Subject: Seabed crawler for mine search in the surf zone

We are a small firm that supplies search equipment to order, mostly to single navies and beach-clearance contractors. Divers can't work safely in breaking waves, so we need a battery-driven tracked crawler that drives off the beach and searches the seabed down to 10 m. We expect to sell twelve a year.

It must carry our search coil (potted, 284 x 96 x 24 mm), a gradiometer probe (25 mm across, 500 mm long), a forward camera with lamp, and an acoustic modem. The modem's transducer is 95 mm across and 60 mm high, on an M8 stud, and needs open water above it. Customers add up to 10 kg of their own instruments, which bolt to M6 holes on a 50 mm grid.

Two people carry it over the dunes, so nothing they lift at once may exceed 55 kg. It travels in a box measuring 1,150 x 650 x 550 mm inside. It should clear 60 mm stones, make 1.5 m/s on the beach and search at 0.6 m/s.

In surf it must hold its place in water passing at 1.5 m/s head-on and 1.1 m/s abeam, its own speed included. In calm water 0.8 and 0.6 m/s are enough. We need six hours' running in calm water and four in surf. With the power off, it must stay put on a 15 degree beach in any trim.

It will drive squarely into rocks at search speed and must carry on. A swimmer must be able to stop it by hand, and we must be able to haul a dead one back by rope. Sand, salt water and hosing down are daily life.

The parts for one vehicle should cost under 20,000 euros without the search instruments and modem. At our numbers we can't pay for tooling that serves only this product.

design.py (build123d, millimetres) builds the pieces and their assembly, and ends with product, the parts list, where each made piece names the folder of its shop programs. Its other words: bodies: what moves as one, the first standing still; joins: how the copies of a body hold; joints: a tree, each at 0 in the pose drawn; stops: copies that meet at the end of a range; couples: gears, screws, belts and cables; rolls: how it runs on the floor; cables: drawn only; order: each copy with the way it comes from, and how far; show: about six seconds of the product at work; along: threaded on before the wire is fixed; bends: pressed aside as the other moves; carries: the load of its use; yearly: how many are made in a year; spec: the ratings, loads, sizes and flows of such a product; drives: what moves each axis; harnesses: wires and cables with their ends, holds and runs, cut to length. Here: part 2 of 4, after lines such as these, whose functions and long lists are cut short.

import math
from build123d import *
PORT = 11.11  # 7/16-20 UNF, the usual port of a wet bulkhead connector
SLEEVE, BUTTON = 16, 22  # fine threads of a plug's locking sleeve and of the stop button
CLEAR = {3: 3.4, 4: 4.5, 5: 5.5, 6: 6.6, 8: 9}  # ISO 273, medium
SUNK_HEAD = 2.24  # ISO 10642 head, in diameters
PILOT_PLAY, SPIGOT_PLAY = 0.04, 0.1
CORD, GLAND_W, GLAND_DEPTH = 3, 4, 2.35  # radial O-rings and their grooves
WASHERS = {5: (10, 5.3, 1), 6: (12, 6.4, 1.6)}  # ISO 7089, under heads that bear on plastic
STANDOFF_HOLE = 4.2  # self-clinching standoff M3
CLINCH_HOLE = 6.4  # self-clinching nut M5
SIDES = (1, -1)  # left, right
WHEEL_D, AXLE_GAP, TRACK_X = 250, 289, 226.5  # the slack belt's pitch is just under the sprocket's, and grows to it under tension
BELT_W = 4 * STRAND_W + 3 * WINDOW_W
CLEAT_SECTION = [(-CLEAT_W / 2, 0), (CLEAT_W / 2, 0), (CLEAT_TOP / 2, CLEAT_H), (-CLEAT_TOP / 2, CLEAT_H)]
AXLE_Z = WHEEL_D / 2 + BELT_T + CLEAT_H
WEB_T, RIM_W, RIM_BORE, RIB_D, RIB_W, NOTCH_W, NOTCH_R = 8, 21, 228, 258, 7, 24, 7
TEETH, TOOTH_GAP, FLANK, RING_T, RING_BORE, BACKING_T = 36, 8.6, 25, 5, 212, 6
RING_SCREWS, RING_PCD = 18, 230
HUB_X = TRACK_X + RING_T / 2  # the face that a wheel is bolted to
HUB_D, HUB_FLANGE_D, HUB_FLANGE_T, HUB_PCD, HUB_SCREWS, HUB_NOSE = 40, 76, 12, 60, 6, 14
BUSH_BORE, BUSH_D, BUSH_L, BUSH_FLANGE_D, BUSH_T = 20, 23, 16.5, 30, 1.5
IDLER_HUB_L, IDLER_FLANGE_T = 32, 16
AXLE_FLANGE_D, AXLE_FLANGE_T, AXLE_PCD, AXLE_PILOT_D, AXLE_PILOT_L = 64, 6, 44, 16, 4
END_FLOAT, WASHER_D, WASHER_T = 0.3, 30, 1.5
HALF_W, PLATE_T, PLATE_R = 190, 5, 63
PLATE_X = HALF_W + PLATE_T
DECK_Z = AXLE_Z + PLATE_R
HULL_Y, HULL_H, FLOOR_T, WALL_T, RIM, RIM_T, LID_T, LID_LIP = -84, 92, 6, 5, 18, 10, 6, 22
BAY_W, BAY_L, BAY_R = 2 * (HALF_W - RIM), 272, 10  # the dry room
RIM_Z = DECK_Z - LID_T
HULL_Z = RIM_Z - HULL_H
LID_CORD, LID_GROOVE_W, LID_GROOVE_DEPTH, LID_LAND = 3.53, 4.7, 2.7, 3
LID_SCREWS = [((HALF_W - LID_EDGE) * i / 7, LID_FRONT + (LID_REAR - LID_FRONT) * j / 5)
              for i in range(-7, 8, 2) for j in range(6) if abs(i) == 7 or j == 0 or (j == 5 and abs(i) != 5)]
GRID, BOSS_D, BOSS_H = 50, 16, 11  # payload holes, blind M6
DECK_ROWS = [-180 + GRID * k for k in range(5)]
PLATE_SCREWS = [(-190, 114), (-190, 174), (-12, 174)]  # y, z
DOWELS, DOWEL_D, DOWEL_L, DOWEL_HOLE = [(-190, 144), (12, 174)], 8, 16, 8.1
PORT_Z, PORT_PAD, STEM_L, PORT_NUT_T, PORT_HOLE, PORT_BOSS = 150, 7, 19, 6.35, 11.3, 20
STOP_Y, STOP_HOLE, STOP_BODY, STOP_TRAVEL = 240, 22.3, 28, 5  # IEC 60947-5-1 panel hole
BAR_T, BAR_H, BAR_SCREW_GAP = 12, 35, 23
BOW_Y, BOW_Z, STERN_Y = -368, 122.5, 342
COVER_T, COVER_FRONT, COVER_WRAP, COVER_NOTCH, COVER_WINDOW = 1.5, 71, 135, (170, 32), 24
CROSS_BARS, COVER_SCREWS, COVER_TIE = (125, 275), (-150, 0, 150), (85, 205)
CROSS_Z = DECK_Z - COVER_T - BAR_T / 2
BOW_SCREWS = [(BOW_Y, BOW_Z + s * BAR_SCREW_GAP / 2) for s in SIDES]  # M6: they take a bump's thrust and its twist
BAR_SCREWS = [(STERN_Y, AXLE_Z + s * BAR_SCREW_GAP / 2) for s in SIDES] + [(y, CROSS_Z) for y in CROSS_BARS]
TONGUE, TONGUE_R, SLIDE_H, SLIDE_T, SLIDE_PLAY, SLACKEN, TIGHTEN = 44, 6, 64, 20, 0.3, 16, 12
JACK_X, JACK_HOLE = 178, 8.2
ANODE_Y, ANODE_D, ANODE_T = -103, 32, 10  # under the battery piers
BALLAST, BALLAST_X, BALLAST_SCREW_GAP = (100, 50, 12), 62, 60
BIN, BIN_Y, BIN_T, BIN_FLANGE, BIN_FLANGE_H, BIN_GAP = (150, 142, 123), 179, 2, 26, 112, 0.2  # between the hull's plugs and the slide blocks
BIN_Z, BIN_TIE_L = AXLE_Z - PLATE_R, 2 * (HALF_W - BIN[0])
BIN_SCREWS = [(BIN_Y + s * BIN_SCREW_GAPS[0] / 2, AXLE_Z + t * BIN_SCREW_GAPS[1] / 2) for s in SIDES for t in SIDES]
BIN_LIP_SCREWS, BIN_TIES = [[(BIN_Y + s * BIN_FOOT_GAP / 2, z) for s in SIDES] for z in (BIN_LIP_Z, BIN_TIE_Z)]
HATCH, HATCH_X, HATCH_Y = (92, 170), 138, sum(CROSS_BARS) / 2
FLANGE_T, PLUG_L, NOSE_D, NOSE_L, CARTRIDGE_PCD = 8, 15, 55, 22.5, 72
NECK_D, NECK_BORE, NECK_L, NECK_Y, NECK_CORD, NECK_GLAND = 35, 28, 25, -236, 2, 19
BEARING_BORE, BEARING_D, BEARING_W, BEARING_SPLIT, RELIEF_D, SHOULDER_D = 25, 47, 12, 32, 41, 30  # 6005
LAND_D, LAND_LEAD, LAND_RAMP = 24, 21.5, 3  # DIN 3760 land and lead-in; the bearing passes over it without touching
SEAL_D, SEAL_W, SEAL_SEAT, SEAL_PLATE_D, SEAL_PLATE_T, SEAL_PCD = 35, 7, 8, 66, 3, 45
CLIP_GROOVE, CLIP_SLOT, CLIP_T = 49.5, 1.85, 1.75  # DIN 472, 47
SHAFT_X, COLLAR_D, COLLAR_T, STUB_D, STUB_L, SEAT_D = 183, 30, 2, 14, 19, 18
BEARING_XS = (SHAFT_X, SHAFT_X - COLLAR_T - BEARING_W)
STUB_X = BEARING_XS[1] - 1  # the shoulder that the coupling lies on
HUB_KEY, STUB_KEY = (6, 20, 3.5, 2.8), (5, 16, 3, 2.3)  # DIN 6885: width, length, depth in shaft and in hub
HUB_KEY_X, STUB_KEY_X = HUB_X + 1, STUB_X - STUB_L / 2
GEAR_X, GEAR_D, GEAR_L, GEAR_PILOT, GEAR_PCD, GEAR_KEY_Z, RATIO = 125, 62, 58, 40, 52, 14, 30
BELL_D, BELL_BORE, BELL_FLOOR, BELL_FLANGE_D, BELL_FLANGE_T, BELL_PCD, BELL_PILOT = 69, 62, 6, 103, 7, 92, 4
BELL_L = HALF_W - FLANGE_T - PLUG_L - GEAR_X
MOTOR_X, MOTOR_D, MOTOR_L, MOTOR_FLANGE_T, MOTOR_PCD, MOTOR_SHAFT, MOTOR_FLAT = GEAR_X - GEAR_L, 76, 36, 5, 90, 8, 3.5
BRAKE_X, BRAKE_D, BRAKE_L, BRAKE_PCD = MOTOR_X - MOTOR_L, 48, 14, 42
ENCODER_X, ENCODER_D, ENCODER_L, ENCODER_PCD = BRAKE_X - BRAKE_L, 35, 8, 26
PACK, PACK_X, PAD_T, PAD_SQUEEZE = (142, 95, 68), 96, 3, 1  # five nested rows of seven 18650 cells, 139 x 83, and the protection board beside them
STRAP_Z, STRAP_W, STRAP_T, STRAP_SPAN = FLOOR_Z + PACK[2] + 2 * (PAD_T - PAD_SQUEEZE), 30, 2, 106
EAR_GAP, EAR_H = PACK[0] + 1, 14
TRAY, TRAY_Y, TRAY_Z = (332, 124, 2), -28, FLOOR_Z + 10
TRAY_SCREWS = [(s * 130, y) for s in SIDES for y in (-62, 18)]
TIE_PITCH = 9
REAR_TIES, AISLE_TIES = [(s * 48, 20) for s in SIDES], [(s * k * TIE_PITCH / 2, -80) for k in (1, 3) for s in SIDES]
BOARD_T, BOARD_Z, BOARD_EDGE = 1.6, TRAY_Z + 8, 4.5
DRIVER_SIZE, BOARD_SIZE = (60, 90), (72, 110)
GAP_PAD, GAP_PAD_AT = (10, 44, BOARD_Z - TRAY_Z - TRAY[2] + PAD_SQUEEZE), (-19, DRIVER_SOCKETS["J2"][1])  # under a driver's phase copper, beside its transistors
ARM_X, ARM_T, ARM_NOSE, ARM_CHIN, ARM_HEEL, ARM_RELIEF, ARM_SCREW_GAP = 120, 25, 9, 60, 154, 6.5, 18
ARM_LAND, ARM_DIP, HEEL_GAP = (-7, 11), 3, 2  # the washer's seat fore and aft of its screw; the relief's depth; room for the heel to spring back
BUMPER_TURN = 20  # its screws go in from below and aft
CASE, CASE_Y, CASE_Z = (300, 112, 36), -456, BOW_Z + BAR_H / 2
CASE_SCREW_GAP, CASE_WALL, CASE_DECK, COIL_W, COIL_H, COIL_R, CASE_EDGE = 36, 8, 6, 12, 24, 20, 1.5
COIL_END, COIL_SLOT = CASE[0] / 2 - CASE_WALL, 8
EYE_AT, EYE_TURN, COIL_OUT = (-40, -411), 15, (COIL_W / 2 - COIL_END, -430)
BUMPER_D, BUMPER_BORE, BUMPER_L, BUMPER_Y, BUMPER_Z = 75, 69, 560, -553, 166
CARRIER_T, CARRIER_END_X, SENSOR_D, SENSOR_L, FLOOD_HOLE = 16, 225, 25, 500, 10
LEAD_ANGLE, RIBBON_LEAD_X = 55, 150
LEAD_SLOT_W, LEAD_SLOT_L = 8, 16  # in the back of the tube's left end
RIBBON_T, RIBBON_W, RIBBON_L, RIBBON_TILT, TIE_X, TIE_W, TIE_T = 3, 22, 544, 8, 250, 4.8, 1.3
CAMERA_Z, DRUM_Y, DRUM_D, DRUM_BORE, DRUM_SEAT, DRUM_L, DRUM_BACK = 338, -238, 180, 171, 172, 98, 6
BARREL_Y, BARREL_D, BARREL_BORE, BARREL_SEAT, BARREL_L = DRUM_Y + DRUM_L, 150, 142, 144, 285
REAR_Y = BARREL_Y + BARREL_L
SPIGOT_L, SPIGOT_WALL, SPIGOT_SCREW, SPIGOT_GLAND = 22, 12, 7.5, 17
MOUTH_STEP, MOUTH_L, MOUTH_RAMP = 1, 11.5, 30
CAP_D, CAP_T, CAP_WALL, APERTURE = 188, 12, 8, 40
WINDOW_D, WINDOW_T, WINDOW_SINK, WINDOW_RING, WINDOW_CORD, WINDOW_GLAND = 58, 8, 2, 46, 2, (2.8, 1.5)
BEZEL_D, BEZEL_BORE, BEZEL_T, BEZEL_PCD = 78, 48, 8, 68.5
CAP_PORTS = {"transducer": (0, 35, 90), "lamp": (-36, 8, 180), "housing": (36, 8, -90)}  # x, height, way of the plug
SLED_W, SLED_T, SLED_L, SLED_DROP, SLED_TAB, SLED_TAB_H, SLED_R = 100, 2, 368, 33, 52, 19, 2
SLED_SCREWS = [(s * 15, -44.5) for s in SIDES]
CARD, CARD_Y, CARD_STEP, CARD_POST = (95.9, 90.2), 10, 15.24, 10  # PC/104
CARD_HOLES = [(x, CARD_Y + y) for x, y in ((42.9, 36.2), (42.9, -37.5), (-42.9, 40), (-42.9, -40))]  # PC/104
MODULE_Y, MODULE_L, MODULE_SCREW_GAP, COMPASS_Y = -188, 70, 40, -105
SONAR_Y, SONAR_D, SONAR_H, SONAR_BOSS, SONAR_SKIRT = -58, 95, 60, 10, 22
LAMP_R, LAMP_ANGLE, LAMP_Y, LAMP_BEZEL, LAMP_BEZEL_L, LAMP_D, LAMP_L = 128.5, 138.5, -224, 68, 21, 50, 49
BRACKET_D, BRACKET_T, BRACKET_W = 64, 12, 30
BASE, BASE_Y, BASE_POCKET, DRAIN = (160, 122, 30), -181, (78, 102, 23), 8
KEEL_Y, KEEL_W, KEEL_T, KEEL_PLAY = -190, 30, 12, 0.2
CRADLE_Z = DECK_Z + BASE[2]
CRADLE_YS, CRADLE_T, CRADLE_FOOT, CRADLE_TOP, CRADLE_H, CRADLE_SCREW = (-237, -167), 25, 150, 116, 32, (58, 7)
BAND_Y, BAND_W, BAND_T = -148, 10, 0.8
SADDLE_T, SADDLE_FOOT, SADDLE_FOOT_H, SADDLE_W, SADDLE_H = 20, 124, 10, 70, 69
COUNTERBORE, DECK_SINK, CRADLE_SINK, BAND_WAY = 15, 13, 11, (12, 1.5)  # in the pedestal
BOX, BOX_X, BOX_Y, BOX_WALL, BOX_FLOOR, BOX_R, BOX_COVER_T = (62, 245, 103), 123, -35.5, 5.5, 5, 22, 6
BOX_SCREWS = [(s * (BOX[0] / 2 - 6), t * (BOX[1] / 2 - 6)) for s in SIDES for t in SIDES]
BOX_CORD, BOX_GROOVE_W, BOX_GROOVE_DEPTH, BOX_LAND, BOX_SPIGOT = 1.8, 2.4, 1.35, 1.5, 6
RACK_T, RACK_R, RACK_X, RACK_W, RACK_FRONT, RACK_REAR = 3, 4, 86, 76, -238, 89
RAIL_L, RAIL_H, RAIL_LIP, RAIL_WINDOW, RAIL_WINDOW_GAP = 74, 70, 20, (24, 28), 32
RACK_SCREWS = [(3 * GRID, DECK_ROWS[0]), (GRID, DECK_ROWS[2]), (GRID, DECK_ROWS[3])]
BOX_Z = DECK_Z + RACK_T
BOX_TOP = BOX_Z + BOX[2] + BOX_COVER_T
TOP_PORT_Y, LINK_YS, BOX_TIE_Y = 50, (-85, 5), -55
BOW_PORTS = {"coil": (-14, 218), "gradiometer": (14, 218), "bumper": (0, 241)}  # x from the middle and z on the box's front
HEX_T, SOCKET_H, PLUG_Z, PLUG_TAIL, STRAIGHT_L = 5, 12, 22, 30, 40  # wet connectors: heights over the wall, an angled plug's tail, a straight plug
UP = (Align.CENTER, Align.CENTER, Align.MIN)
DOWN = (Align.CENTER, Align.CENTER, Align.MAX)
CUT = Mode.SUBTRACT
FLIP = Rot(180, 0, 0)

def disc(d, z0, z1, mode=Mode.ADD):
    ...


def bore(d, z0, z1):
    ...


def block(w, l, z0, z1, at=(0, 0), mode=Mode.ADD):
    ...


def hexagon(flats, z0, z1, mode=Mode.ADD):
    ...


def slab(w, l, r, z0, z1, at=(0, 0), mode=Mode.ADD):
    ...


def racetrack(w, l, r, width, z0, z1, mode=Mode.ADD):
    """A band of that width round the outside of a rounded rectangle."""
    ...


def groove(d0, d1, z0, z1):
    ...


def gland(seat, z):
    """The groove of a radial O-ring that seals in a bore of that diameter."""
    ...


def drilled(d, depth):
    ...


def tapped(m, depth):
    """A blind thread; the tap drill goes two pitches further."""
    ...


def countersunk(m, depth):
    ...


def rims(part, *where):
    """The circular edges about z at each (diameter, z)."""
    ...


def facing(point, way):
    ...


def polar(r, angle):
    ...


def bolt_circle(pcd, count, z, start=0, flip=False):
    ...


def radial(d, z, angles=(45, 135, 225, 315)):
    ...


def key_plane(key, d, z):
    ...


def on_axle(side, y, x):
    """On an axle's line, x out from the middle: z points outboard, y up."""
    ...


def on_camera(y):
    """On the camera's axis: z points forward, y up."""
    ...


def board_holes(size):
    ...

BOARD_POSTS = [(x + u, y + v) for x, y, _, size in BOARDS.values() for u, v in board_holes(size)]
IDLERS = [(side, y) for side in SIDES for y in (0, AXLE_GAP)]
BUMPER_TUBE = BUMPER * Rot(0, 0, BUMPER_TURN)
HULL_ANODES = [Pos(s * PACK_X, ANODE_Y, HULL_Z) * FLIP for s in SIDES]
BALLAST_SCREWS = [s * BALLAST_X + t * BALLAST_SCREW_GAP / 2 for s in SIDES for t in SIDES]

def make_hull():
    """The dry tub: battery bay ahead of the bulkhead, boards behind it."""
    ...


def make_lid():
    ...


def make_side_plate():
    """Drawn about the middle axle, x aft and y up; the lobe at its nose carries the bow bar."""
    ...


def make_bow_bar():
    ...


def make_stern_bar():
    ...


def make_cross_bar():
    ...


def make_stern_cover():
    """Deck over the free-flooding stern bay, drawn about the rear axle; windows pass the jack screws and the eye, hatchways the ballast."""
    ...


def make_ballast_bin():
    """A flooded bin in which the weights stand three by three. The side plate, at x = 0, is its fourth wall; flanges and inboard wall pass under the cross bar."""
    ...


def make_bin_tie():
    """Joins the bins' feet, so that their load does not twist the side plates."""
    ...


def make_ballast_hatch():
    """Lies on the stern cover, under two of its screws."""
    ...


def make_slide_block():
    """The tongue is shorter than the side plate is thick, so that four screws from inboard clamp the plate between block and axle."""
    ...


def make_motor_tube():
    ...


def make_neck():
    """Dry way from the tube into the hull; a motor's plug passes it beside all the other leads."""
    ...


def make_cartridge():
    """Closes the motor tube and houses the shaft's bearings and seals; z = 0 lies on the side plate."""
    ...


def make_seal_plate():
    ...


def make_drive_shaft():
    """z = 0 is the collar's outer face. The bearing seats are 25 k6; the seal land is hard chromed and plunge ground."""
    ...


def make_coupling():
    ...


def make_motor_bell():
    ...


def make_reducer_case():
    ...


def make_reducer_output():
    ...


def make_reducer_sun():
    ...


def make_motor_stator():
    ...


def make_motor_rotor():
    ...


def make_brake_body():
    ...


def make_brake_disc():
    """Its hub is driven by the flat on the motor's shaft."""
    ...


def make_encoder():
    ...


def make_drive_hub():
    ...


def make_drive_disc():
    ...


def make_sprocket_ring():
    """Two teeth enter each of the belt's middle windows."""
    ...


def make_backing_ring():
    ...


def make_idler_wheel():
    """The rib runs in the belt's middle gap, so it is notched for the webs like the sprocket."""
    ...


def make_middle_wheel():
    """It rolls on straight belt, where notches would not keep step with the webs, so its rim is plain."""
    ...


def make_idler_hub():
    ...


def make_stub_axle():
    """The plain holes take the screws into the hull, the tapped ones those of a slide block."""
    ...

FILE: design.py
def make_cleat():
    with BuildPart() as cleat:
        with BuildSketch(Plane.YZ):
            Polygon(*CLEAT_SECTION, align=None)
        extrude(amount=BELT_W / 2, both=True)
    return cleat.part


# ================================================================ search coil and bumper
def make_arm():
    """Drawn about the bumper's axis, x aft and y up. A bump goes into the heel behind the tube; one on the tube's far end pulls at the chin under it."""
    root, top = BOW_Y - BAR_T / 2 - BUMPER_Y, CASE_Z - BUMPER_Z
    back, heel, relief = CASE_Y - CASE[1] / 2 - BUMPER_Y - HEEL_GAP, ARM_HEEL - BUMPER_Z, top + ARM_RELIEF - ARM_DIP
    chin = [tuple(Vector(x, -ARM_CHIN).rotate(Axis.Z, BUMPER_TURN))[:2] for x in ARM_LAND]
    with BuildPart() as arm:
        with BuildSketch() as outline:
            Polygon((root, top), (back + ARM_RELIEF, top), (back, relief), (back, heel), (-ARM_NOSE, heel), (-ARM_NOSE, -BUMPER_D / 2 - 2), *chin,
                    (back + ARM_RELIEF, top - BAR_H), (root, top - BAR_H), align=None)
            fillet(outline.vertices().sort_by_distance(chin[1])[0], ARM_RELIEF)
            Circle(BUMPER_D / 2, mode=CUT)
            with Locations((back + ARM_RELIEF, relief)):  # clears the coil case's edge
                Circle(ARM_RELIEF, mode=CUT)
        extrude(amount=ARM_T / 2, both=True)
        with Locations([facing((root, BOW_Z - BUMPER_Z + s * ARM_SCREW_GAP / 2, 0), (1, 0, 0)) for s in SIDES]):
            tapped(6, 20)
        with Locations([facing((CASE_Y - BUMPER_Y + s * CASE_SCREW_GAP / 2, top, 0), (0, 1, 0)) for s in SIDES]):
            drilled(CLEAR[5], BAR_H)
        with Locations(radial(2 * ARM_CHIN, 0, (270 + BUMPER_TURN,))):
            drilled(CLEAR[6], ARM_T)
    return arm.part


def make_coil_case():
    """The red foredeck: the search coil is bedded in a groove in its underside, and its cable slips sideways into an open slot."""
    w, l, h = CASE
    inset = 2 * (CASE_WALL + COIL_W)
    with BuildPart() as case:
        slab(w, l, 6, 0, h)
        chamfer(case.edges().group_by(Axis.Z)[-1], CASE_EDGE)
        racetrack(w - inset, l - inset, COIL_R - COIL_W, COIL_W, 0, COIL_H, CUT)
        slab(2 * ARM_X - 24, l - inset - 12, 8, 0, h - CASE_DECK, mode=CUT)
        with Locations([Pos(s * ARM_X, t * CASE_SCREW_GAP / 2, 0) * FLIP for s in SIDES for t in SIDES]):
            tapped(5, 18)
        with Locations((EYE_AT[0], EYE_AT[1] - CASE_Y, h)):
            drilled(5, h - COIL_H)
        with BuildSketch():
            SlotCenterPoint((-w / 2, COIL_OUT[1] - CASE_Y), (COIL_OUT[0], COIL_OUT[1] - CASE_Y), COIL_SLOT)
        extrude(amount=h, mode=CUT)
    return case.part


def make_search_coil():
    inset = 2 * (CASE_WALL + COIL_W) - 0.2
    with BuildPart() as coil:
        racetrack(CASE[0] - inset, CASE[1] - inset, COIL_R - COIL_W + 0.1, COIL_W - 0.2, 0, COIL_H)
    return coil.part


def make_bumper_tube():
    """The gradiometer's cable turns inside the tube and leaves by an open slot, so that what strikes the tube's end does not pinch it."""
    with BuildPart() as tube:
        disc(BUMPER_D, -BUMPER_L / 2, BUMPER_L / 2)
        bore(BUMPER_BORE, -BUMPER_L / 2, BUMPER_L / 2)
        with Locations([p for s in SIDES for x in (ARM_X, CARRIER_END_X) for p in radial(BUMPER_D, s * x, (270,))]):
            drilled(CLEAR[6], 6)
        with BuildSketch(Plane(origin=(0, 0, BUMPER_L / 2), x_dir=(0, 0, 1), z_dir=(*polar(1, LEAD_ANGLE - BUMPER_TURN), 0))):
            SlotOverall(2 * LEAD_SLOT_L, LEAD_SLOT_W)
        extrude(amount=BUMPER_D, mode=CUT)
    return tube.part


def make_tube_plug():
    """Carries the gradiometer and takes the tube's screws; three holes let the tube flood."""
    with BuildPart() as plug:
        disc(BUMPER_BORE - 0.4, -CARRIER_T / 2, CARRIER_T / 2)
        bore(SENSOR_D + 0.2, -CARRIER_T / 2, CARRIER_T / 2)
        chamfer(plug.edges().filter_by(GeomType.CIRCLE), 1)
        with Locations(bolt_circle(50, 3, CARRIER_T / 2, 90)):
            drilled(FLOOD_HOLE, CARRIER_T)
        with Locations(radial(BUMPER_BORE, 0, (270,))):
            drilled(6, BUMPER_BORE / 2)
    return plug.part


def make_gradiometer():
    with BuildPart() as probe:
        disc(SENSOR_D, -SENSOR_L / 2, SENSOR_L / 2)
        chamfer(probe.edges().filter_by(GeomType.CIRCLE), 1)
    return probe.part


def make_ribbon_switch():
    """Its contact strips lie in oil in a soft jacket: a touch closes them, the water's pressure does not."""
    with BuildPart() as ribbon:
        with BuildSketch():
            with Locations((RIBBON_T / 2, 0)):
                Circle((BUMPER_D + RIBBON_T) / 2)
            Rectangle(BUMPER_D, RIBBON_W, align=(Align.MIN, Align.CENTER), mode=Mode.INTERSECT)
            Circle(BUMPER_D / 2, mode=CUT)
        extrude(amount=RIBBON_L / 2, both=True)
    return ribbon.part


def make_tube_tie():
    d = BUMPER_D + RIBBON_T
    with BuildPart() as tie:
        disc(d + 2 * TIE_T, -TIE_W / 2, TIE_W / 2)
        block(6, 8, -4, 4, (-d / 2 - 3.2, 0))
        bore(d, -TIE_W, TIE_W)
    return tie.part


# ================================================================ camera housing
def spigot(part, seat, z, way, angles=(45, 135, 225, 315)):
    """A sealed plug from z along way, with blind screws in a step on the wet side of its O-ring."""
    end, mouth, shoulder = z + way * SPIGOT_L, seat + 2 * MOUTH_STEP, z + way * (MOUTH_L - 0.5)
    disc(seat - SPIGOT_PLAY, *sorted((z, end)))
    disc(mouth - SPIGOT_PLAY, *sorted((z, shoulder)))
    chamfer(rims(part, (seat, end)), 1)
    chamfer(rims(part, (mouth, shoulder)), 0.5)
    gland(seat, z + way * SPIGOT_GLAND)
    with Locations(radial(mouth, z + way * SPIGOT_SCREW, angles)):
        tapped(4, 9.2)


def spigot_bore(part, seat, z, way):
    """The O-ring passes the screw holes untouched in a wider mouth, and only then climbs the ramp to its seat. Cut after welding."""
    mouth = seat + 2 * MOUTH_STEP
    with Locations(facing((0, 0, z), (0, 0, -way))):
        drilled(mouth, MOUTH_L)
        drilled(seat, SPIGOT_L + 1)
        with Locations((0, 0, -MOUTH_L)):
            Cone(seat / 2, mouth / 2, MOUTH_STEP / math.tan(math.radians(MOUTH_RAMP)), align=DOWN, mode=CUT)
    chamfer(rims(part, (mouth, z)), 0.5)


def make_drum():
    with BuildPart() as drum:
        disc(DRUM_D, -DRUM_L, 0)
        spigot(drum, BARREL_SEAT, -DRUM_L, -1)
        bore(DRUM_BORE, DRUM_BACK - DRUM_L, 0)
        spigot_bore(drum, DRUM_SEAT, 0, -1)
        bore(BARREL_SEAT - 2 * SPIGOT_WALL, -DRUM_L - SPIGOT_L, 0)
        chamfer(rims(drum, (DRUM_D, -DRUM_L)), 2)
        with Locations(radial(DRUM_D, -SPIGOT_SCREW) + radial(DRUM_D, -SPIGOT_SCREW, (0, 180))):
            drilled(CLEAR[4], 6)
    return drum.part


def make_keel():
    """Welded under the drum, it stands in the pedestal's slot and takes a bump; the band only holds down. Drawn about the camera's axis."""
    with BuildPart() as keel:
        with BuildSketch():
            Rectangle(KEEL_W, CAMERA_Z - DECK_Z - BASE_POCKET[2] + 3, align=(Align.CENTER, Align.MAX))
            chamfer(vertices().group_by(Axis.Y)[0], 2)
            Circle(DRUM_D / 2, mode=CUT)
        extrude(amount=KEEL_T / 2, both=True)
    return keel.part


def make_front_cap():
    seat = CAP_T - WINDOW_SINK
    with BuildPart() as cap:
        disc(CAP_D, 0, CAP_T)
        fillet(rims(cap, (CAP_D, CAP_T)), 6)
        spigot(cap, DRUM_SEAT, 0, -1, (0, 45, 135, 180, 225, 315))
        bore(DRUM_SEAT - 2 * SPIGOT_WALL, -SPIGOT_L, CAP_T - CAP_WALL)
        bore(APERTURE, 0, CAP_T)
        bore(WINDOW_D, seat, CAP_T)
        groove(WINDOW_RING, WINDOW_RING + 2 * WINDOW_GLAND[0], seat - WINDOW_GLAND[1], seat)
        with Locations(bolt_circle(BEZEL_PCD, 6, CAP_T)):
            tapped(3, 5)
    return cap.part


def make_port_ring():
    with BuildPart() as ring:
        disc(BEZEL_D, 0, BEZEL_T)
        bore(BEZEL_BORE, 0, BEZEL_T)
        bore(WINDOW_D, 0, WINDOW_T - WINDOW_SINK)
        chamfer(rims(ring, (BEZEL_D, BEZEL_T), (BEZEL_BORE, BEZEL_T), (WINDOW_D, 0)), 0.6)
        with Locations(bolt_circle(BEZEL_PCD, 6, BEZEL_T)):
            countersunk(3, BEZEL_T)
    return ring.part


def make_window():
    with BuildPart() as window:
        disc(WINDOW_D - 0.2, 0, WINDOW_T)
        chamfer(window.edges().filter_by(GeomType.CIRCLE), 0.5)
    return window.part


def make_barrel():
    with BuildPart() as barrel:
        disc(BARREL_D, -BARREL_L, 0)
        bore(BARREL_BORE, -BARREL_L, 0)
        spigot_bore(barrel, BARREL_SEAT, 0, -1)
        spigot_bore(barrel, BARREL_SEAT, -BARREL_L, 1)
        with Locations(radial(BARREL_D, -SPIGOT_SCREW) + radial(BARREL_D, SPIGOT_SCREW - BARREL_L)):
            drilled(CLEAR[4], 5)
    return barrel.part


def make_rear_cap():
    with BuildPart() as cap:
        disc(BARREL_D, -CAP_T, 0)
        chamfer(rims(cap, (BARREL_D, -CAP_T)), 8)
        spigot(cap, BARREL_SEAT, 0, 1)
        bore(BARREL_SEAT - 2 * SPIGOT_WALL, 0, SPIGOT_L)
        with Locations([(x, h, 0) for x, h, _ in CAP_PORTS.values()]):
            drilled(PORT_HOLE, CAP_T)
        drilled(PORT, CAP_T)
        with Locations(SLED_SCREWS):
            tapped(4, 7.5)
    return cap.part


def make_sled():
    """Lies forward from the rear cap's inner face; its edges rest in the drum's neck."""
    with BuildPart() as sled:
        with BuildSketch(Plane.YZ) as section:
            Polygon((0, SLED_T), (-20, SLED_T), (-20, 0), (-SLED_T, 0), (-SLED_T, -SLED_TAB_H), (0, -SLED_TAB_H), align=None)
            fillet(section.vertices().sort_by_distance((-SLED_T, 0))[0], SLED_R)
            fillet(section.vertices().sort_by_distance((0, SLED_T))[0], SLED_R + SLED_T)
        extrude(amount=SLED_TAB / 2, both=True)
        slab(SLED_W, SLED_L - 15, 8, 0, SLED_T, (0, -(SLED_L + 15) / 2))
        slab(60, 50, 8, 0, SLED_T, (0, -55), CUT)
        with Locations([(x, y - REAR_Y, SLED_T) for x, y in CARD_HOLES]):
            drilled(STANDOFF_HOLE, SLED_T)
        with Locations([(0, MODULE_Y - REAR_Y + s * MODULE_SCREW_GAP / 2, SLED_T) for s in SIDES]):
            drilled(CLEAR[3], SLED_T)
        with Locations([facing((x, 0, h + SLED_DROP), (0, 1, 0)) for x, h in SLED_SCREWS]):
            drilled(CLEAR[4], SLED_T)
    return sled.part


def make_transducer_boss():
    with BuildPart() as boss:
        disc(SONAR_D, -SONAR_SKIRT, 0)
        with Locations(Location((0, 0, -SONAR_BOSS - BARREL_D / 2), (90, 0, 0))):
            Cylinder(BARREL_D / 2, 2 * SONAR_D, mode=CUT)
        drilled(8, 2 * SONAR_BOSS)
    return boss.part


def make_transducer():
    with BuildPart() as head:
        disc(SONAR_D, 0, SONAR_H)
        fillet(rims(head, (SONAR_D, SONAR_H)), 8)
        disc(8, 1 - SONAR_BOSS, 0)
        with Locations(facing((0, 0, SONAR_H / 3), (0, 1, 0))):
            disc(11, 0, SONAR_D / 2 + 12)
    return head.part


def make_lamp_bracket():
    with BuildPart() as bracket:
        with BuildSketch() as outline:
            Circle(BRACKET_D / 2)
            Rectangle(BRACKET_W, LAMP_R / 2, align=(Align.CENTER, Align.MAX))
            fillet([v for v in outline.vertices() if -BRACKET_D / 2 < v.Y < -1], 6)
            with Locations((0, -LAMP_R)):
                Circle(DRUM_D / 2, mode=CUT)
            Circle(LAMP_D / 2, mode=CUT)
        extrude(amount=-BRACKET_T)
        with Locations(radial(BRACKET_D, -BRACKET_T / 2, (90,))):
            drilled(5, BRACKET_D / 2)
    return bracket.part


def make_lamp():
    with BuildPart() as lamp:
        disc(LAMP_BEZEL, 0, LAMP_BEZEL_L)
        disc(LAMP_D - 0.2, -LAMP_L, 0)
        chamfer(rims(lamp, (LAMP_BEZEL, LAMP_BEZEL_L), (LAMP_BEZEL, 0)), 1.5)
        fillet(rims(lamp, (LAMP_D, -LAMP_L)), 12)
        with Locations((0, 0, LAMP_BEZEL_L)):
            Cone(20, 28, 6, align=DOWN, mode=CUT)
            drilled(40, 10)
    return lamp.part


def make_lamp_glass():
    with BuildPart() as glass:
        disc(40, LAMP_BEZEL_L - 10, LAMP_BEZEL_L - 6)
    return glass.part


def make_camera():
    with BuildPart() as camera:
        block(50, MODULE_L, 0, 2 * (SLED_DROP - SLED_T))
        with Locations(facing((0, -MODULE_L / 2, SLED_DROP - SLED_T), (0, -1, 0))):
            disc(36, 0, 20)
            bore(28, 17, 20)
        block(12, 4, 38, 44, (0, MODULE_L / 2 + 2))
        with Locations([Pos(0, s * MODULE_SCREW_GAP / 2, 0) * FLIP for s in SIDES]):
            drilled(3, 6)
    return camera.part


def make_card(chip, sockets, top=False):
    """A PC/104 card with its bus header, main chip and edge sockets (x, end)."""
    with BuildPart() as card:
        block(*CARD, 0, BOARD_T)
        block(5, 70, BOARD_T, BOARD_T + (11 if top else CARD_STEP), (-38, 0))
        block(chip, chip, BOARD_T, BOARD_T + chip / 4, (5, 0))
        for x, end in sockets:
            block(16, 6, BOARD_T, BOARD_T + 6, (x, end * (CARD[1] / 2 - 3)))
        with Locations([(x, y - CARD_Y, BOARD_T) for x, y in CARD_HOLES]):
            drilled(3.2, BOARD_T)
    return card.part


def make_pedestal():
    """Hollow and flooded; it drains aft."""
    w, l, h = BASE
    with BuildPart() as base:
        slab(w, l, 5, 0, h)
        slab(*BASE_POCKET[:2], 8, 0, BASE_POCKET[2], mode=CUT)
        block(DRAIN, l / 2, 0, DRAIN, (0, l / 2), CUT)
        with BuildSketch(Plane(origin=(0, KEEL_Y - BASE_Y, 0))):
            SlotCenterToCenter(KEEL_W, KEEL_T + KEEL_PLAY)
        extrude(amount=h, mode=CUT)
        block(w, BAND_WAY[0], h - BAND_WAY[1], h, (0, BAND_Y - BASE_Y), CUT)
        with Locations([(s * GRID, y - BASE_Y, h) for s in SIDES for y in DECK_ROWS[:2]]):
            drilled(CLEAR[6], h)
            drilled(DECK_SINK, COUNTERBORE)
        with Locations([Pos(s * CRADLE_SCREW[0], y + CRADLE_SCREW[1] - BASE_Y, 0) * FLIP for s in SIDES for y in CRADLE_YS]):
            drilled(CLEAR[5], h)
            drilled(CRADLE_SINK, COUNTERBORE)
    return base.part


def make_cradle():
    """Drawn about the camera's axis."""
    foot = CRADLE_Z - CAMERA_Z
    half = [(CRADLE_FOOT / 2, foot), (CRADLE_FOOT / 2, foot + 6), (CRADLE_TOP / 2, foot + CRADLE_H)]
    with BuildPart() as cradle:
        with BuildSketch():
            Polygon(*half, *[(-x, y) for x, y in half[::-1]], align=None)
            Circle(DRUM_D / 2, mode=CUT)
        extrude(amount=-CRADLE_T)
        with Locations([facing((s * CRADLE_SCREW[0], foot, -CRADLE_SCREW[1]), (0, -1, 0)) for s in SIDES]):
            tapped(5, 16)
    return cradle.part


def make_saddle():
    """Props the barrel; drawn about the camera's axis."""
    foot = DECK_Z - CAMERA_Z
    with BuildPart() as saddle:
        with BuildSketch() as outline:
            with Locations((0, foot)):
                Rectangle(SADDLE_FOOT, SADDLE_FOOT_H, align=(Align.CENTER, Align.MIN))
                Rectangle(SADDLE_W, SADDLE_H, align=(Align.CENTER, Align.MIN))
            fillet([v for v in outline.vertices().group_by(Axis.Y)[1] if abs(v.X) < GRID], 7)
            Circle(BARREL_D / 2, mode=CUT)
            with Locations((0, foot + SADDLE_H / 2 - 2)):
                RectangleRounded(46, 40, 8, mode=CUT)
        extrude(amount=SADDLE_T / 2, both=True)
        with Locations([facing((s * GRID, foot + SADDLE_FOOT_H, 0), (0, 1, 0)) for s in SIDES]):
            drilled(CLEAR[6], SADDLE_FOOT_H)
    return saddle.part

def make_band_clamp():
    """A worm-drive band, as it lies round the drum and its rear cradle."""
    with BuildPart() as band:
        with BuildSketch():
            for grow, mode in ((BAND_T, Mode.ADD), (0, CUT)):
                r, x, y = DRUM_D / 2 + grow, CRADLE_FOOT / 2 + grow, CRADLE_Z - CAMERA_Z - grow
                u, v = polar(r, math.degrees(math.atan2(y, x) + math.acos(r / math.hypot(x, y))))
                with BuildLine():
                    Polyline((-u, v), (-x, y), (x, y), (u, v))
                    ThreePointArc((u, v), (0, r), (-u, v))
                make_face(mode=mode)
        extrude(amount=BAND_W / 2, both=True)
        with Locations(Rot(0, 0, 24) * Pos(DRUM_D / 2 + 4.8, 0, 0) * Rot(90, 0, 0)):
            disc(9, -9, 9)
            disc(7, 9, 14)
    return band.part


# ================================================================ payload box
def make_payload_box():
    w, l, h = BOX
    with BuildPart() as box:
        slab(w, l, 3, 0, h)
        slab(w - 2 * BOX_WALL, l - 2 * BOX_WALL, BOX_R, BOX_FLOOR, h, mode=CUT)
        racetrack(w - 2 * (BOX_WALL - BOX_LAND), l - 2 * (BOX_WALL - BOX_LAND), BOX_R + BOX_LAND, BOX_GROOVE_W, h - BOX_GROOVE_DEPTH, h, CUT)
        with Locations([(x, y, h) for x, y in BOX_SCREWS]):
            tapped(4, 11.5)
        with Locations([Pos(x, y, 0) * FLIP for x, y in BOX_SCREWS]):
            tapped(3, 8)
        with Locations([facing((x, -l / 2, z - BOX_Z), (0, -1, 0)) for x, z in BOW_PORTS.values()]):
            drilled(PORT, STEM_L)
    return box.part


def make_box_cover():
    """Its spigot props the box's long walls at depth, and keeps the cover flat on the O-ring."""
    inset, depth = BOX_WALL + SPIGOT_PLAY, BOX_COVER_T + BOX_SPIGOT
    with BuildPart() as cover:
        slab(*BOX[:2], 3, -BOX_COVER_T, 0)
        slab(BOX[0] - 2 * inset, BOX[1] - 2 * inset, BOX_R, -depth, -BOX_COVER_T)
        with Locations(BOX_SCREWS):
            countersunk(4, BOX_COVER_T)
        with Locations((0, TOP_PORT_Y - BOX_Y)):
            drilled(PORT_HOLE, depth)
        with Locations([(0, y - BOX_Y) for y in LINK_YS]):
            drilled(8, depth)
    return cover.part


def make_box_tie():
    """Round box and cover; the arming link hangs on it when it is pulled."""
    w, h = BOX[0], BOX_TOP - BOX_Z
    with BuildPart() as tie:
        slab(w + 2 * TIE_T, h + 2 * TIE_T, TIE_T, -TIE_W / 2, TIE_W / 2)
        block(6, 8, -4, 4, (-w / 2 - 3.2, h / 4))
        block(w, h, -TIE_W, TIE_W, mode=CUT)
    return tie.part


def make_box_rack():
    """The box's foot plate, with a grab rail bent up ahead of it; drawn from the rail's inboard front corner."""
    heel = RACK_R + RACK_T
    with BuildPart() as rack:
        with BuildSketch(Plane.XZ) as section:
            Polygon((0, 0), (RACK_W, 0), (RACK_W, RACK_T), (RACK_T, RACK_T), (RACK_T, RAIL_H - RACK_T), (RAIL_LIP, RAIL_H - RACK_T), (RAIL_LIP, RAIL_H), (0, RAIL_H), align=None)
            fillet(section.vertices().group_by(Axis.X)[1], RACK_R)
            fillet(section.vertices().group_by(Axis.X)[0], heel)
        extrude(amount=-RAIL_L)
        with BuildSketch():
            with Locations((heel + RACK_T, RAIL_L)):
                Rectangle(RACK_W - heel - RACK_T, 10, align=Align.MIN)
            with Locations((RACK_T, RAIL_L + 4)):
                RectangleRounded(RACK_W - RACK_T, RACK_REAR - RACK_FRONT - RAIL_L - 4, 3, align=Align.MIN)
            with Locations((GRID - RACK_X - 10, DECK_ROWS[2] - RACK_FRONT - 10)):
                RectangleRounded(RACK_W, GRID + 20, 8, align=Align.MIN)
            with Locations((BOX_X - RACK_X, BOX_TIE_Y - RACK_FRONT)):  # the tie's way under the box
                RectangleRounded(BOX[0] + 5, TIE_W + 2, 1, mode=CUT)
        extrude(amount=RACK_T)
        with BuildSketch(Plane.YZ):
            with Locations([(RAIL_L / 2 + s * RAIL_WINDOW_GAP / 2, RAIL_H / 2) for s in SIDES]):
                RectangleRounded(*RAIL_WINDOW, 3)
        extrude(amount=RACK_T, mode=CUT)
        with Locations([(x - RACK_X, y - RACK_FRONT, RACK_T) for x, y in RACK_SCREWS]):
            drilled(CLEAR[6], RACK_T)
        with Locations([Pos(BOX_X + x - RACK_X, BOX_Y + y - RACK_FRONT, 0) * FLIP for x, y in BOX_SCREWS]):
            countersunk(3, RACK_T)
    return rack.part


# ================================================================ inside the hull
def make_tray():
    with BuildPart() as tray:
        slab(*TRAY[:2], 6, 0, TRAY[2])
        for places, d in ((BOARD_POSTS, STANDOFF_HOLE), (TRAY_SCREWS, CLEAR[4])):
            with Locations([(x, y - TRAY_Y, TRAY[2]) for x, y in places]):
                drilled(d, TRAY[2])
        with BuildSketch():  # a pair of slots leaves a bridge for a cable tie
            with Locations([(x, y - TRAY_Y + s * TIE_PITCH / 2) for x, y in REAR_TIES for s in SIDES]):
                SlotOverall(9, 3)
            with Locations((0, AISLE_TIES[0][1] - TRAY_Y)), GridLocations(TIE_PITCH, 0, len(AISLE_TIES) + 1, 1):
                SlotOverall(9, 3, rotation=90)
        extrude(amount=TRAY[2], mode=CUT)
    return tray.part


def make_battery_strap():
    """A cross: screwed down fore and aft, with an ear bent down at each end of the pack."""
    with BuildPart() as strap:
        with BuildSketch(Plane.XZ) as section:
            with Locations((0, -EAR_H)):
                Rectangle(EAR_GAP + 2 * STRAP_T, EAR_H + STRAP_T, align=(Align.CENTER, Align.MIN))
                Rectangle(EAR_GAP, EAR_H, align=(Align.CENTER, Align.MIN), mode=CUT)
            fillet(section.vertices().group_by(Axis.Y)[1], STRAP_T)
            fillet(section.vertices().group_by(Axis.Y)[-1], 2 * STRAP_T)
        extrude(amount=STRAP_W / 2, both=True)
        slab(STRAP_W, STRAP_SPAN + 12, 4, 0, STRAP_T)
        with Locations([(0, s * STRAP_SPAN / 2, STRAP_T) for s in SIDES]):
            drilled(CLEAR[4], STRAP_T)
    return strap.part


def make_battery_pad():
    with BuildPart() as pad:
        slab(2 * STRAP_W, PACK[1] - 10, 4, 0, PAD_T)
    return pad.part


def make_thermal_pad():
    """Takes a driver's heat to the tray, which passes it on to the hull."""
    with BuildPart() as pad:
        Box(*GAP_PAD, align=UP)
    return pad.part


def bare_board(size):
    with BuildPart() as board:
        block(*size, 0, BOARD_T)
        with Locations([(x, y, BOARD_T) for x, y in board_holes(size)]):
            drilled(3.2, BOARD_T)
    return board.part


def make_driver_board():
    return bare_board(DRIVER_SIZE)


def make_power_board():
    return bare_board(BOARD_SIZE)


def make_controller_board():
    return bare_board(BOARD_SIZE)


# ================================================================ standard parts and small units
def make_unit(w, l, h):
    """A potted or shrink-wrapped block: battery pack, detector, compass, leak probe."""
    with BuildPart() as unit:
        slab(w, l, min(w, l) / 10, 0, h)
    return unit.part


def make_screw(name):
    standard, size = name.split()
    m, length = map(int, size[1:].split("x"))
    with BuildPart() as screw:
        disc(m, -length, 0)
        if standard == "ISO4762":
            disc({3: 5.5, 4: 7, 5: 8.5, 6: 10}[m], 0, m)
            hexagon({3: 2.5, 4: 3, 5: 4, 6: 5}[m], m / 2, m, CUT)
        elif standard == "ISO4017":
            hexagon({6: 10, 8: 13}[m], 0, {6: 4, 8: 5.3}[m])
        else:
            top = 0.55 * m if standard == "ISO7380" else 0
            if standard == "ISO7380":
                r = {3: 5.7, 4: 7.6, 5: 9.5, 6: 10.5}[m] / 2
                with BuildSketch(Plane.XZ):
                    with BuildLine():
                        Polyline((0.4 * r, top), (0, top), (0, 0), (r, 0), (r, 0.15 * top))
                        RadiusArc((r, 0.15 * top), (0.4 * r, top), -1.2 * r)
                    make_face()
                revolve(axis=Axis.Z)
            if standard == "ISO10642":
                Cone(m / 2, SUNK_HEAD * m / 2, (SUNK_HEAD - 1) * m / 2, align=DOWN)
            hexagon(m / 2 if standard == "ISO4026" else {3: 2, 4: 2.5, 5: 3, 6: 4}[m], top - 0.4 * m, top, CUT)
    return screw.part


def make_ring(d, inside, length):
    """Washer, bearing ring, clinch standoff or disc anode."""
    # Bearings are without their balls, standoffs without their heads
    with BuildPart() as ring:
        disc(d, 0, length)
        bore(inside, 0, length)
    return ring.part


def make_dowel():
    with BuildPart() as dowel:
        disc(DOWEL_D + 0.01, 0, DOWEL_L)  # m6
        chamfer(dowel.edges().filter_by(GeomType.CIRCLE), 0.6)
    return dowel.part


def make_lock_nut():
    with BuildPart() as nut:
        hexagon(13, 0, 6.8)
        disc(12, 6.8, 9.2)
        bore(8, 0, 9.2)
    return nut.part


def make_clinch_nut():
    with BuildPart() as nut:
        disc(8.7, 0, 2)
        disc(CLINCH_HOLE, -0.9, 0)
        bore(5, -0.9, 2)
    return nut.part


def make_jam_nut(m, flats, thickness):
    with BuildPart() as nut:
        hexagon(flats, -thickness, 0)
        bore(m, -thickness, 0)
    return nut.part


def make_card_spacer():
    with BuildPart() as spacer:
        hexagon(5.5, 0, CARD_STEP)
        disc(3, -6, 0)
        bore(3, CARD_STEP - 6, CARD_STEP)
    return spacer.part


def make_key(key):
    with BuildPart() as feather:
        with BuildSketch():
            SlotOverall(key[1], key[0])
        extrude(amount=key[0])
    return feather.part


def make_circlip():
    with BuildPart() as clip:
        with BuildSketch():
            Circle(CLIP_GROOVE / 2)
            with Locations((0, -0.8)):
                Circle(CLIP_GROOVE / 2 - 3.3, mode=CUT)
            Rectangle(7, CLIP_GROOVE, align=(Align.CENTER, Align.MAX), mode=CUT)
        extrude(amount=-CLIP_T)
    return clip.part


def make_shaft_seal():
    """The open side, +z, faces the sea; lip and rubber jacket are drawn a little into shaft and seat."""
    r, outer = LAND_D / 2, SEAL_D / 2 + 0.1
    with BuildPart() as seal:
        with BuildSketch(Plane.XZ):
            Polygon((r + 1.5, 0), (outer, 0), (outer, SEAL_W), (outer - 2, SEAL_W), (outer - 2, 2), (r + 2.5, 2), (r + 2.5, 6.5), (r + 1.5, 6.5), (r - 0.2, 5), (r + 1.5, 2), align=None)
        revolve(axis=Axis.Z)
    return seal.part


def make_bush():
    """Pressed in; its flange is caught between the hub and the axle's shoulder or washer."""
    with BuildPart() as bush:
        disc(BUSH_D + 0.08, BUSH_T - BUSH_L, 0)
        chamfer(rims(bush, (BUSH_D, BUSH_T - BUSH_L)), 0.7)
        disc(BUSH_FLANGE_D, 0, BUSH_T)
        bore(BUSH_BORE, -BUSH_L, BUSH_T)
    return bush.part


def make_o_ring(inside, cord):
    with BuildPart() as ring:
        Torus((inside + cord) / 2, cord / 2)
    return ring.part


def make_cord_ring(w, l, r, out, cord):
    """An O-ring as it lies in its groove, out from a rounded rectangle."""
    with BuildPart() as ring:
        with BuildSketch(mode=Mode.PRIVATE) as way:
            RectangleRounded(w + 2 * out, l + 2 * out, r + out)
        with BuildSketch(Plane.XZ):
            with Locations((w / 2 + out, 0)):
                Circle(cord / 2)
        sweep(path=way.sketch.wire())
    return ring.part


def make_eye_bolt(m, shank):
    """DIN 580 proportions; the ring lies in the xz plane."""
    with BuildPart() as eye:
        disc(m, -shank, 0)
        disc(2.5 * m, 0, 0.75 * m)
        with Locations(Location((0, 0, 2.3 * m), (90, 0, 0))):
            Torus(1.75 * m, 0.5 * m)
    return eye.part


def make_stud_anode(d, length):
    with BuildPart() as anode:
        disc(d, 0, length)
        fillet(rims(anode, (d, length)), 4)
        disc(4, -10, 0)
    return anode.part


def make_ballast_anode():
    with BuildPart() as anode:
        slab(*BALLAST[:2], 4, 0, BALLAST[2])
        with Locations([(s * BALLAST_SCREW_GAP / 2, 0, BALLAST[2]) for s in SIDES]):
            drilled(CLEAR[6], BALLAST[2])
    return anode.part


def port_body():
    """A 7/16-20 stem under a hexagon with a face groove for its O-ring."""
    hexagon(19, 0, HEX_T)
    disc(PORT, -STEM_L, 0)
    groove(13, 17.2, 0, 1.15)


# Wet sockets and plugs are drawn without their contacts and coding keys
def make_bulkhead_connector():
    with BuildPart() as connector:
        port_body()
        disc(SLEEVE, HEX_T, SOCKET_H)
        bore(10, HEX_T, SOCKET_H)
    return connector.part


def make_depth_sensor():
    with BuildPart() as sensor:
        port_body()
        disc(16, HEX_T, 12)
        bore(3.4, 8, 12)
    return sensor.part


def make_relief_valve():
    with BuildPart() as valve:
        port_body()
        disc(16, HEX_T, 18)
        chamfer(rims(valve, (16, 18)), 1)
        bore(6, -STEM_L, 0)
        with Locations(radial(16, 12)):
            drilled(4, 3)
    return valve.part


def plug_nose():
    """Enters the socket; the locking sleeve draws on its collar."""
    disc(9.9, HEX_T + 1, SOCKET_H)
    disc(14.6, SOCKET_H, SOCKET_H + 2)
    disc(12, SOCKET_H, SOCKET_H + 4)


def make_wet_plug():
    with BuildPart() as plug:
        plug_nose()
        disc(19, SOCKET_H + 4, PLUG_Z + 8)
        fillet(rims(plug, (19, PLUG_Z + 8)), 2)
        with Locations(facing((0, 0, PLUG_Z), (1, 0, 0))):
            Cone(5.8, 4.5, PLUG_TAIL, align=UP)
    return plug.part


def make_straight_plug():
    with BuildPart() as plug:
        plug_nose()
        with Locations((0, 0, SOCKET_H + 4)):
            Cone(7.5, 4.5, STRAIGHT_L - SOCKET_H - 4, align=UP)
    return plug.part


def make_locking_sleeve(blind=False):
    """Fluted for the fingers; blind, it is the charge socket's sealing cap."""
    top = SOCKET_H + (10 if blind else 3.5)
    with BuildPart() as sleeve:
        disc(22, HEX_T + 0.5, top)
        with Locations(bolt_circle(24, 8, top)):
            drilled(4, top)
        bore(SLEEVE, HEX_T, SOCKET_H + (0 if blind else 2))
        if not blind:
            bore(12.2, SOCKET_H, top)
    return sleeve.part


# The stop button's latch, spring and oil-filled contact capsule are not drawn
def make_stop_button():
    """The room under the plunger floods through the collar, so that depth does not press the head in."""
    foot = -STOP_BODY - SOCKET_H + HEX_T
    with BuildPart() as button:
        disc(30, 0, 16)
        disc(BUTTON, -STOP_BODY, 0)
        disc(SLEEVE, foot, -STOP_BODY)
        chamfer(rims(button, (30, 16), (BUTTON, -STOP_BODY)), 1)
        bore(10, foot, -STOP_BODY)
        bore(19, 7 - STOP_TRAVEL, 10)
        bore(16.1, 10, 16)
        with Locations(radial(30, 4)):
            drilled(3, 7)
    return button.part


def make_stop_head():
    with BuildPart() as head:
        disc(18.9, 7, 10)
        disc(16, 10, 24)
        disc(40, 24, 36)
        fillet(rims(head, (40, 36)), 7)
    return head.part


def make_feed_through():
    # Socket, seal and the arming link's elbow are one solid
    with BuildPart() as elbow:
        disc(15, 0, 9)
        fillet(rims(elbow, (15, 9)), 2)
        disc(8, -STEM_L, 0)
    return elbow.part


# Screws in drives, axles and sprockets are set with threadlocker; the idlers' have a nylon patch; other wet ones get conductive
# anti-seize. Threads, the seats of heads and the anodes' seats are masked from the coat, so that the screws bond frame, lid and box to the anodes.
SCREWS = {"Lid screw": "ISO10642 M4x16", "Plate screw": "ISO7380 M6x16", "Bar screw": "ISO7380 M5x16", "Cover screw": "ISO7380 M4x10",
          "Cartridge screw": "ISO4762 M5x16", "Seal screw": "ISO10642 M3x10", "Bell screw": "ISO4762 M5x16", "Reducer screw": "ISO4762 M5x16",
          "Motor screw": "ISO4762 M4x12", "Brake screw": "ISO7380 M3x20", "Encoder screw": "ISO7380 M3x12", "Ring screw": "ISO7380 M5x20", "Disc screw": "ISO7380 M6x20",
          "Wheel screw": "ISO7380 M6x25", "Shaft bolt": "ISO4017 M6x12", "Axle bolt": "ISO4017 M6x12", "Axle screw": "ISO4762 M5x20",
          "Jack screw": "ISO4017 M8x70", "Anode screw": "ISO4762 M6x20", "Arm screw": "ISO4762 M6x30", "Case screw": "ISO4762 M5x50",
          "Bumper screw": "ISO7380 M6x45", "Plug screw": "ISO4026 M6x25", "Cap screw": "ISO7380 M4x10", "Port screw": "ISO10642 M3x12",
          "Sled screw": "ISO4762 M4x8", "Camera screw": "ISO7380 M3x6", "Card screw": "ISO7380 M3x6", "Lamp screw": "ISO4026 M5x8",
          "Pedestal screw": "ISO4762 M6x25", "Cradle screw": "ISO4762 M5x30", "Saddle screw": "ISO4762 M6x20", "Rack screw": "ISO7380 M6x12",
          "Foot screw": "ISO10642 M3x10", "Box screw": "ISO10642 M4x16", "Tray screw": "ISO7380 M4x8", "Strap screw": "ISO7380 M4x8",
          "Board screw": "ISO7380 M3x6", "Clamp screw": "ISO4762 M5x30", "Ballast screw": "ISO4762 M6x25", "Bin screw": "ISO7380 M5x10", "Corner screw": "ISO7380 M5x8"}


def put(piece, places):
    return [place * piece for place in places]


def screws(name, places):
    return put(make_screw(SCREWS[name]), places)


def washers(m, places):
    return put(make_ring(*WASHERS[m]), places)


def on_washers(m, places):
    return [p * Pos(0, 0, WASHERS[m][2]) for p in places]


def axles(y, x, *local):
    """Places on the left, then the right axle at y."""
    return [on_axle(side, y, x) * p for side in SIDES for p in local or [Pos()]]


def drives(x, *local):
    return axles(-AXLE_GAP, x, *local)


def idlers(x, *local):
    return [on_axle(side, y, x) * p for side, y in IDLERS for p in local or [Pos()]]


def on_plates(points, x=PLATE_X):
    return [facing((side * x, y, z), (side, 0, 0)) for side in SIDES for y, z in points]


if __name__ == "__main__":
    tracks = [Pos(side * TRACK_X, 0, AXLE_Z) for side in SIDES]
    neck = facing((0, NECK_Y, AXLE_Z), (0, 1, 0))
    front, joint, rear = on_camera(DRUM_Y), on_camera(BARREL_Y), on_camera(REAR_Y)
    ballast = [Location((s * BALLAST_X, STERN_Y - BAR_T / 2, AXLE_Z), (90, 0, 0)) for s in SIDES]
    bin_wall = HALF_W - BIN[0] + BIN_T
    bumper_seats, plug_seats = [[BUMPER_TUBE * radial(d, s * x, (270,))[0] for s in SIDES] for d, x in ((2 * ARM_CHIN, ARM_X), (BUMPER_D, CARRIER_END_X))]
    disc_seats, wheel_seats = [on(HUB_X, *bolt_circle(HUB_PCD, HUB_SCREWS, WEB_T)) for on in (drives, idlers)]
    ring_seats = drives(HUB_X, *bolt_circle(RING_PCD, RING_SCREWS, WEB_T))
    pedestal_seats = [Pos(s * GRID, y, CRADLE_Z - COUNTERBORE) for s in SIDES for y in DECK_ROWS[:2]]
    saddle_seats = [Pos(s * GRID, DECK_ROWS[4], DECK_Z + SADDLE_FOOT_H) for s in SIDES]
    case_seats = [Pos(s * ARM_X, CASE_Y + t * CASE_SCREW_GAP / 2, CASE_Z - BAR_H) * FLIP for s in SIDES for t in SIDES]
    cradle_seats = [Pos(s * CRADLE_SCREW[0], y + CRADLE_SCREW[1], DECK_Z + COUNTERBORE) * FLIP for y in CRADLE_YS for s in SIDES]
    assembly = Compound(children=[
        Pos(0, HULL_Y, HULL_Z) * make_hull(),  # Hull-1
        Pos(0, HULL_Y, RIM_Z) * make_lid(),  # Lid-1
        Pos(0, HULL_Y, RIM_Z - LID_GROOVE_DEPTH / 2) * make_cord_ring(BAY_W, BAY_L, BAY_R, LID_LAND + LID_GROOVE_W / 2, LID_CORD),  # Lid O-ring-1
        *screws("Lid screw", [Pos(x, HULL_Y + y, DECK_Z) for x, y in LID_SCREWS]),  # Lid screw
        *put(make_side_plate(), [on_axle(1, 0, HALF_W), on_axle(1, 0, -PLATE_X)]),  # Side plate
        *put(make_dowel(), on_plates(DOWELS, PLATE_X - DOWEL_L)),  # Dowel
        *screws("Plate screw", on_plates(PLATE_SCREWS)),  # Plate screw
        Pos(0, BOW_Y, BOW_Z) * make_bow_bar(),  # Bow bar-1
        *screws("Plate screw", on_plates(BOW_SCREWS)),  # Plate screw
        Pos(0, STERN_Y, AXLE_Z) * make_stern_bar(),  # Stern bar-1
        *put(make_cross_bar(), [Pos(0, y, CROSS_Z) for y in CROSS_BARS]),  # Cross bar
        *screws("Bar screw", on_plates(BAR_SCREWS)),  # Bar screw
        Pos(0, AXLE_GAP, AXLE_Z) * make_stern_cover(),  # Stern cover-1
        *put(make_ballast_hatch(), [Location((s * HATCH_X, HATCH_Y, DECK_Z), (0, 0, 90 - 90 * s)) for s in SIDES]),  # Ballast hatch
        *screws("Cover screw", [Pos(x, y, DECK_Z + (COVER_T if x else 0)) for x in COVER_SCREWS for y in CROSS_BARS]),  # Cover screw
        facing((0, STERN_Y + BAR_T / 2, AXLE_Z), (0, 1, 0)) * make_eye_bolt(8, 13),  # Stern eye-1
        *put(make_ring(ANODE_D, CLEAR[6], ANODE_T), HULL_ANODES),  # Hull anode
        *screws("Anode screw", [p * Pos(0, 0, ANODE_T) for p in HULL_ANODES]),  # Anode screw
        *put(make_ballast_anode(), ballast),  # Ballast anode
        *screws("Ballast screw", [facing((x, STERN_Y - BAR_T / 2 - BALLAST[2], AXLE_Z), (0, -1, 0)) for x in BALLAST_SCREWS]),  # Ballast screw
        *put(make_ballast_bin(), [Location((s * HALF_W, BIN_Y, BIN_Z), (0, 0, 90 - 90 * s)) for s in SIDES]),  # Ballast bin
        *put(make_bin_tie(), [Pos(0, y, z) for y, z in BIN_TIES]),  # Bin tie
        *put(make_clinch_nut(), [p * FLIP for p in on_plates(BIN_SCREWS + BIN_LIP_SCREWS, HALF_W - BIN_T)] + on_plates(BIN_SCREWS, bin_wall + BIN_GAP + BIN_T)),  # Bin nut
        *screws("Bin screw", on_plates(BIN_SCREWS + BIN_LIP_SCREWS) + on_plates(BIN_TIES, bin_wall)),  # Bin screw
        *screws("Corner screw", [p * FLIP for p in on_plates(BIN_SCREWS, bin_wall - BIN_T)]),  # Corner screw
        Pos(0, STOP_Y, DECK_Z) * make_stop_button(),  # Stop button-1
        Pos(0, STOP_Y, DECK_Z) * make_stop_head(),  # Stop head-1
        Pos(0, STOP_Y, DECK_Z - COVER_T) * make_jam_nut(BUTTON, 27, 6),  # Stop nut-1
        *put(make_slide_block(), [on_axle(s, AXLE_GAP, PLATE_X) * Rot(0, 0, 90 - 90 * s) for s in SIDES]),  # Slide block
        *screws("Jack screw", [facing((s * JACK_X, STERN_Y + BAR_T / 2, AXLE_Z), (0, 1, 0)) for s in SIDES]),  # Jack screw
        *put(make_lock_nut(), [facing((s * JACK_X, STERN_Y - BAR_T / 2 - SLIDE_PLAY, AXLE_Z), (0, -1, 0)) for s in SIDES]),  # Jack nut
        on_axle(1, -AXLE_GAP, 0) * Rot(0, 0, -90) * make_motor_tube(),  # Motor tube-1
        neck * make_neck(),  # Neck-1
        neck * Pos(0, 0, NECK_GLAND) * make_o_ring(31.5, NECK_CORD),  # Neck O-ring-1
        *put(make_cartridge(), drives(HALF_W)),  # Cartridge
        *put(make_o_ring(108, CORD), drives(HALF_W - FLANGE_T - PLUG_L / 2)),  # Cartridge O-ring
        *screws("Cartridge screw", drives(PLATE_X, *bolt_circle(CARTRIDGE_PCD, 6, 0))),  # Cartridge screw
        *put(make_drive_shaft(), drives(SHAFT_X)),  # Drive shaft
        *put(make_ring(BEARING_SPLIT, BEARING_BORE, BEARING_W), drives(0, *[Pos(0, 0, x) for x in BEARING_XS])),  # Bearing inner ring
        *put(make_ring(BEARING_D, BEARING_SPLIT + 0.1, BEARING_W), drives(0, *[Pos(0, 0, x) for x in BEARING_XS])),  # Bearing outer ring
        *put(make_circlip(), drives(BEARING_XS[1])),  # Circlip
        *put(make_shaft_seal(), drives(HALF_W + SEAL_SEAT, Pos(), Pos(0, 0, SEAL_W))),  # Shaft seal
        *put(make_seal_plate(), drives(HALF_W + NOSE_L)),  # Seal plate
        *screws("Seal screw", drives(HALF_W + NOSE_L, *bolt_circle(SEAL_PCD, 4, SEAL_PLATE_T, 45))),  # Seal screw
        *put(make_coupling(), drives(STUB_X)),  # Coupling
        *put(make_key(STUB_KEY), drives(0, *[Location(key_plane(STUB_KEY, STUB_D, x)) for x in (STUB_KEY_X, GEAR_X + GEAR_KEY_Z)])),  # Coupling key
        *put(make_motor_bell(), drives(GEAR_X)),  # Motor bell
        *screws("Bell screw", drives(GEAR_X, *bolt_circle(BELL_PCD, 4, BELL_L - BELL_FLANGE_T, 45, flip=True))),  # Bell screw
        *put(make_reducer_case(), drives(GEAR_X)),  # Reducer case
        *put(make_reducer_output(), drives(GEAR_X)),  # Reducer output
        *put(make_reducer_sun(), drives(GEAR_X)),  # Reducer sun
        *screws("Reducer screw", drives(GEAR_X, *bolt_circle(GEAR_PCD, 4, BELL_FLOOR))),  # Reducer screw
        *put(make_motor_stator(), drives(MOTOR_X)),  # Motor stator
        *put(make_motor_rotor(), drives(MOTOR_X)),  # Motor rotor
        *screws("Motor screw", drives(MOTOR_X, *bolt_circle(MOTOR_PCD, 4, -MOTOR_FLANGE_T, flip=True))),  # Motor screw
        *put(make_brake_body(), drives(BRAKE_X)),  # Brake body
        *put(make_brake_disc(), drives(BRAKE_X)),  # Brake disc
        *screws("Brake screw", drives(BRAKE_X, *bolt_circle(BRAKE_PCD, 4, -BRAKE_L, 45, flip=True))),  # Brake screw
        *put(make_encoder(), drives(ENCODER_X)),  # Encoder
        *screws("Encoder screw", drives(ENCODER_X, *bolt_circle(ENCODER_PCD, 2, -ENCODER_L, 90, flip=True))),  # Encoder screw
        *put(make_key(HUB_KEY), drives(0, Location(key_plane(HUB_KEY, SEAT_D, HUB_KEY_X)))),  # Hub key
        *put(make_drive_hub(), drives(HUB_X)),  # Drive hub
        *put(make_drive_disc(), drives(HUB_X)),  # Drive disc
        *put(make_sprocket_ring(), drives(HUB_X)),  # Sprocket ring
        *put(make_backing_ring(), drives(HUB_X - RING_T)),  # Backing ring
        *washers(5, ring_seats),  # Ring washer

        *screws("Ring screw", on_washers(5, ring_seats)),  # Ring screw
        *washers(6, disc_seats + wheel_seats),  # Wheel washer
        *screws("Disc screw", on_washers(6, disc_seats)),  # Disc screw
        *put(make_ring(WASHER_D, 6.4, WASHER_T), drives(HUB_X + HUB_NOSE)),  # Shaft washer
        *screws("Shaft bolt", drives(HUB_X + HUB_NOSE + WASHER_T)),  # Shaft bolt
        *put(make_stub_axle(), [on_axle(side, y, PLATE_X) * Rot(0, 0, 45 if y else 0) for side, y in IDLERS]),  # Stub axle
        *screws("Axle screw", axles(0, PLATE_X, *bolt_circle(AXLE_PCD, 4, AXLE_FLANGE_T, 45))),  # Axle screw
        *screws("Clamp screw", axles(AXLE_GAP, HALF_W, *bolt_circle(AXLE_PCD, 4, -SLIDE_T, 45, flip=True))),  # Clamp screw
        *put(make_idler_hub(), idlers(HUB_X)),  # Idler hub
        *put(make_bush(), idlers(HUB_X + HUB_NOSE - BUSH_T, Pos(), Pos(0, 0, -IDLER_HUB_L) * FLIP)),  # Bush
        *put(make_middle_wheel(), axles(0, HUB_X)),  # Middle wheel
        *put(make_idler_wheel(), axles(AXLE_GAP, HUB_X)),  # Idler wheel
        *screws("Wheel screw", on_washers(6, wheel_seats)),  # Wheel screw
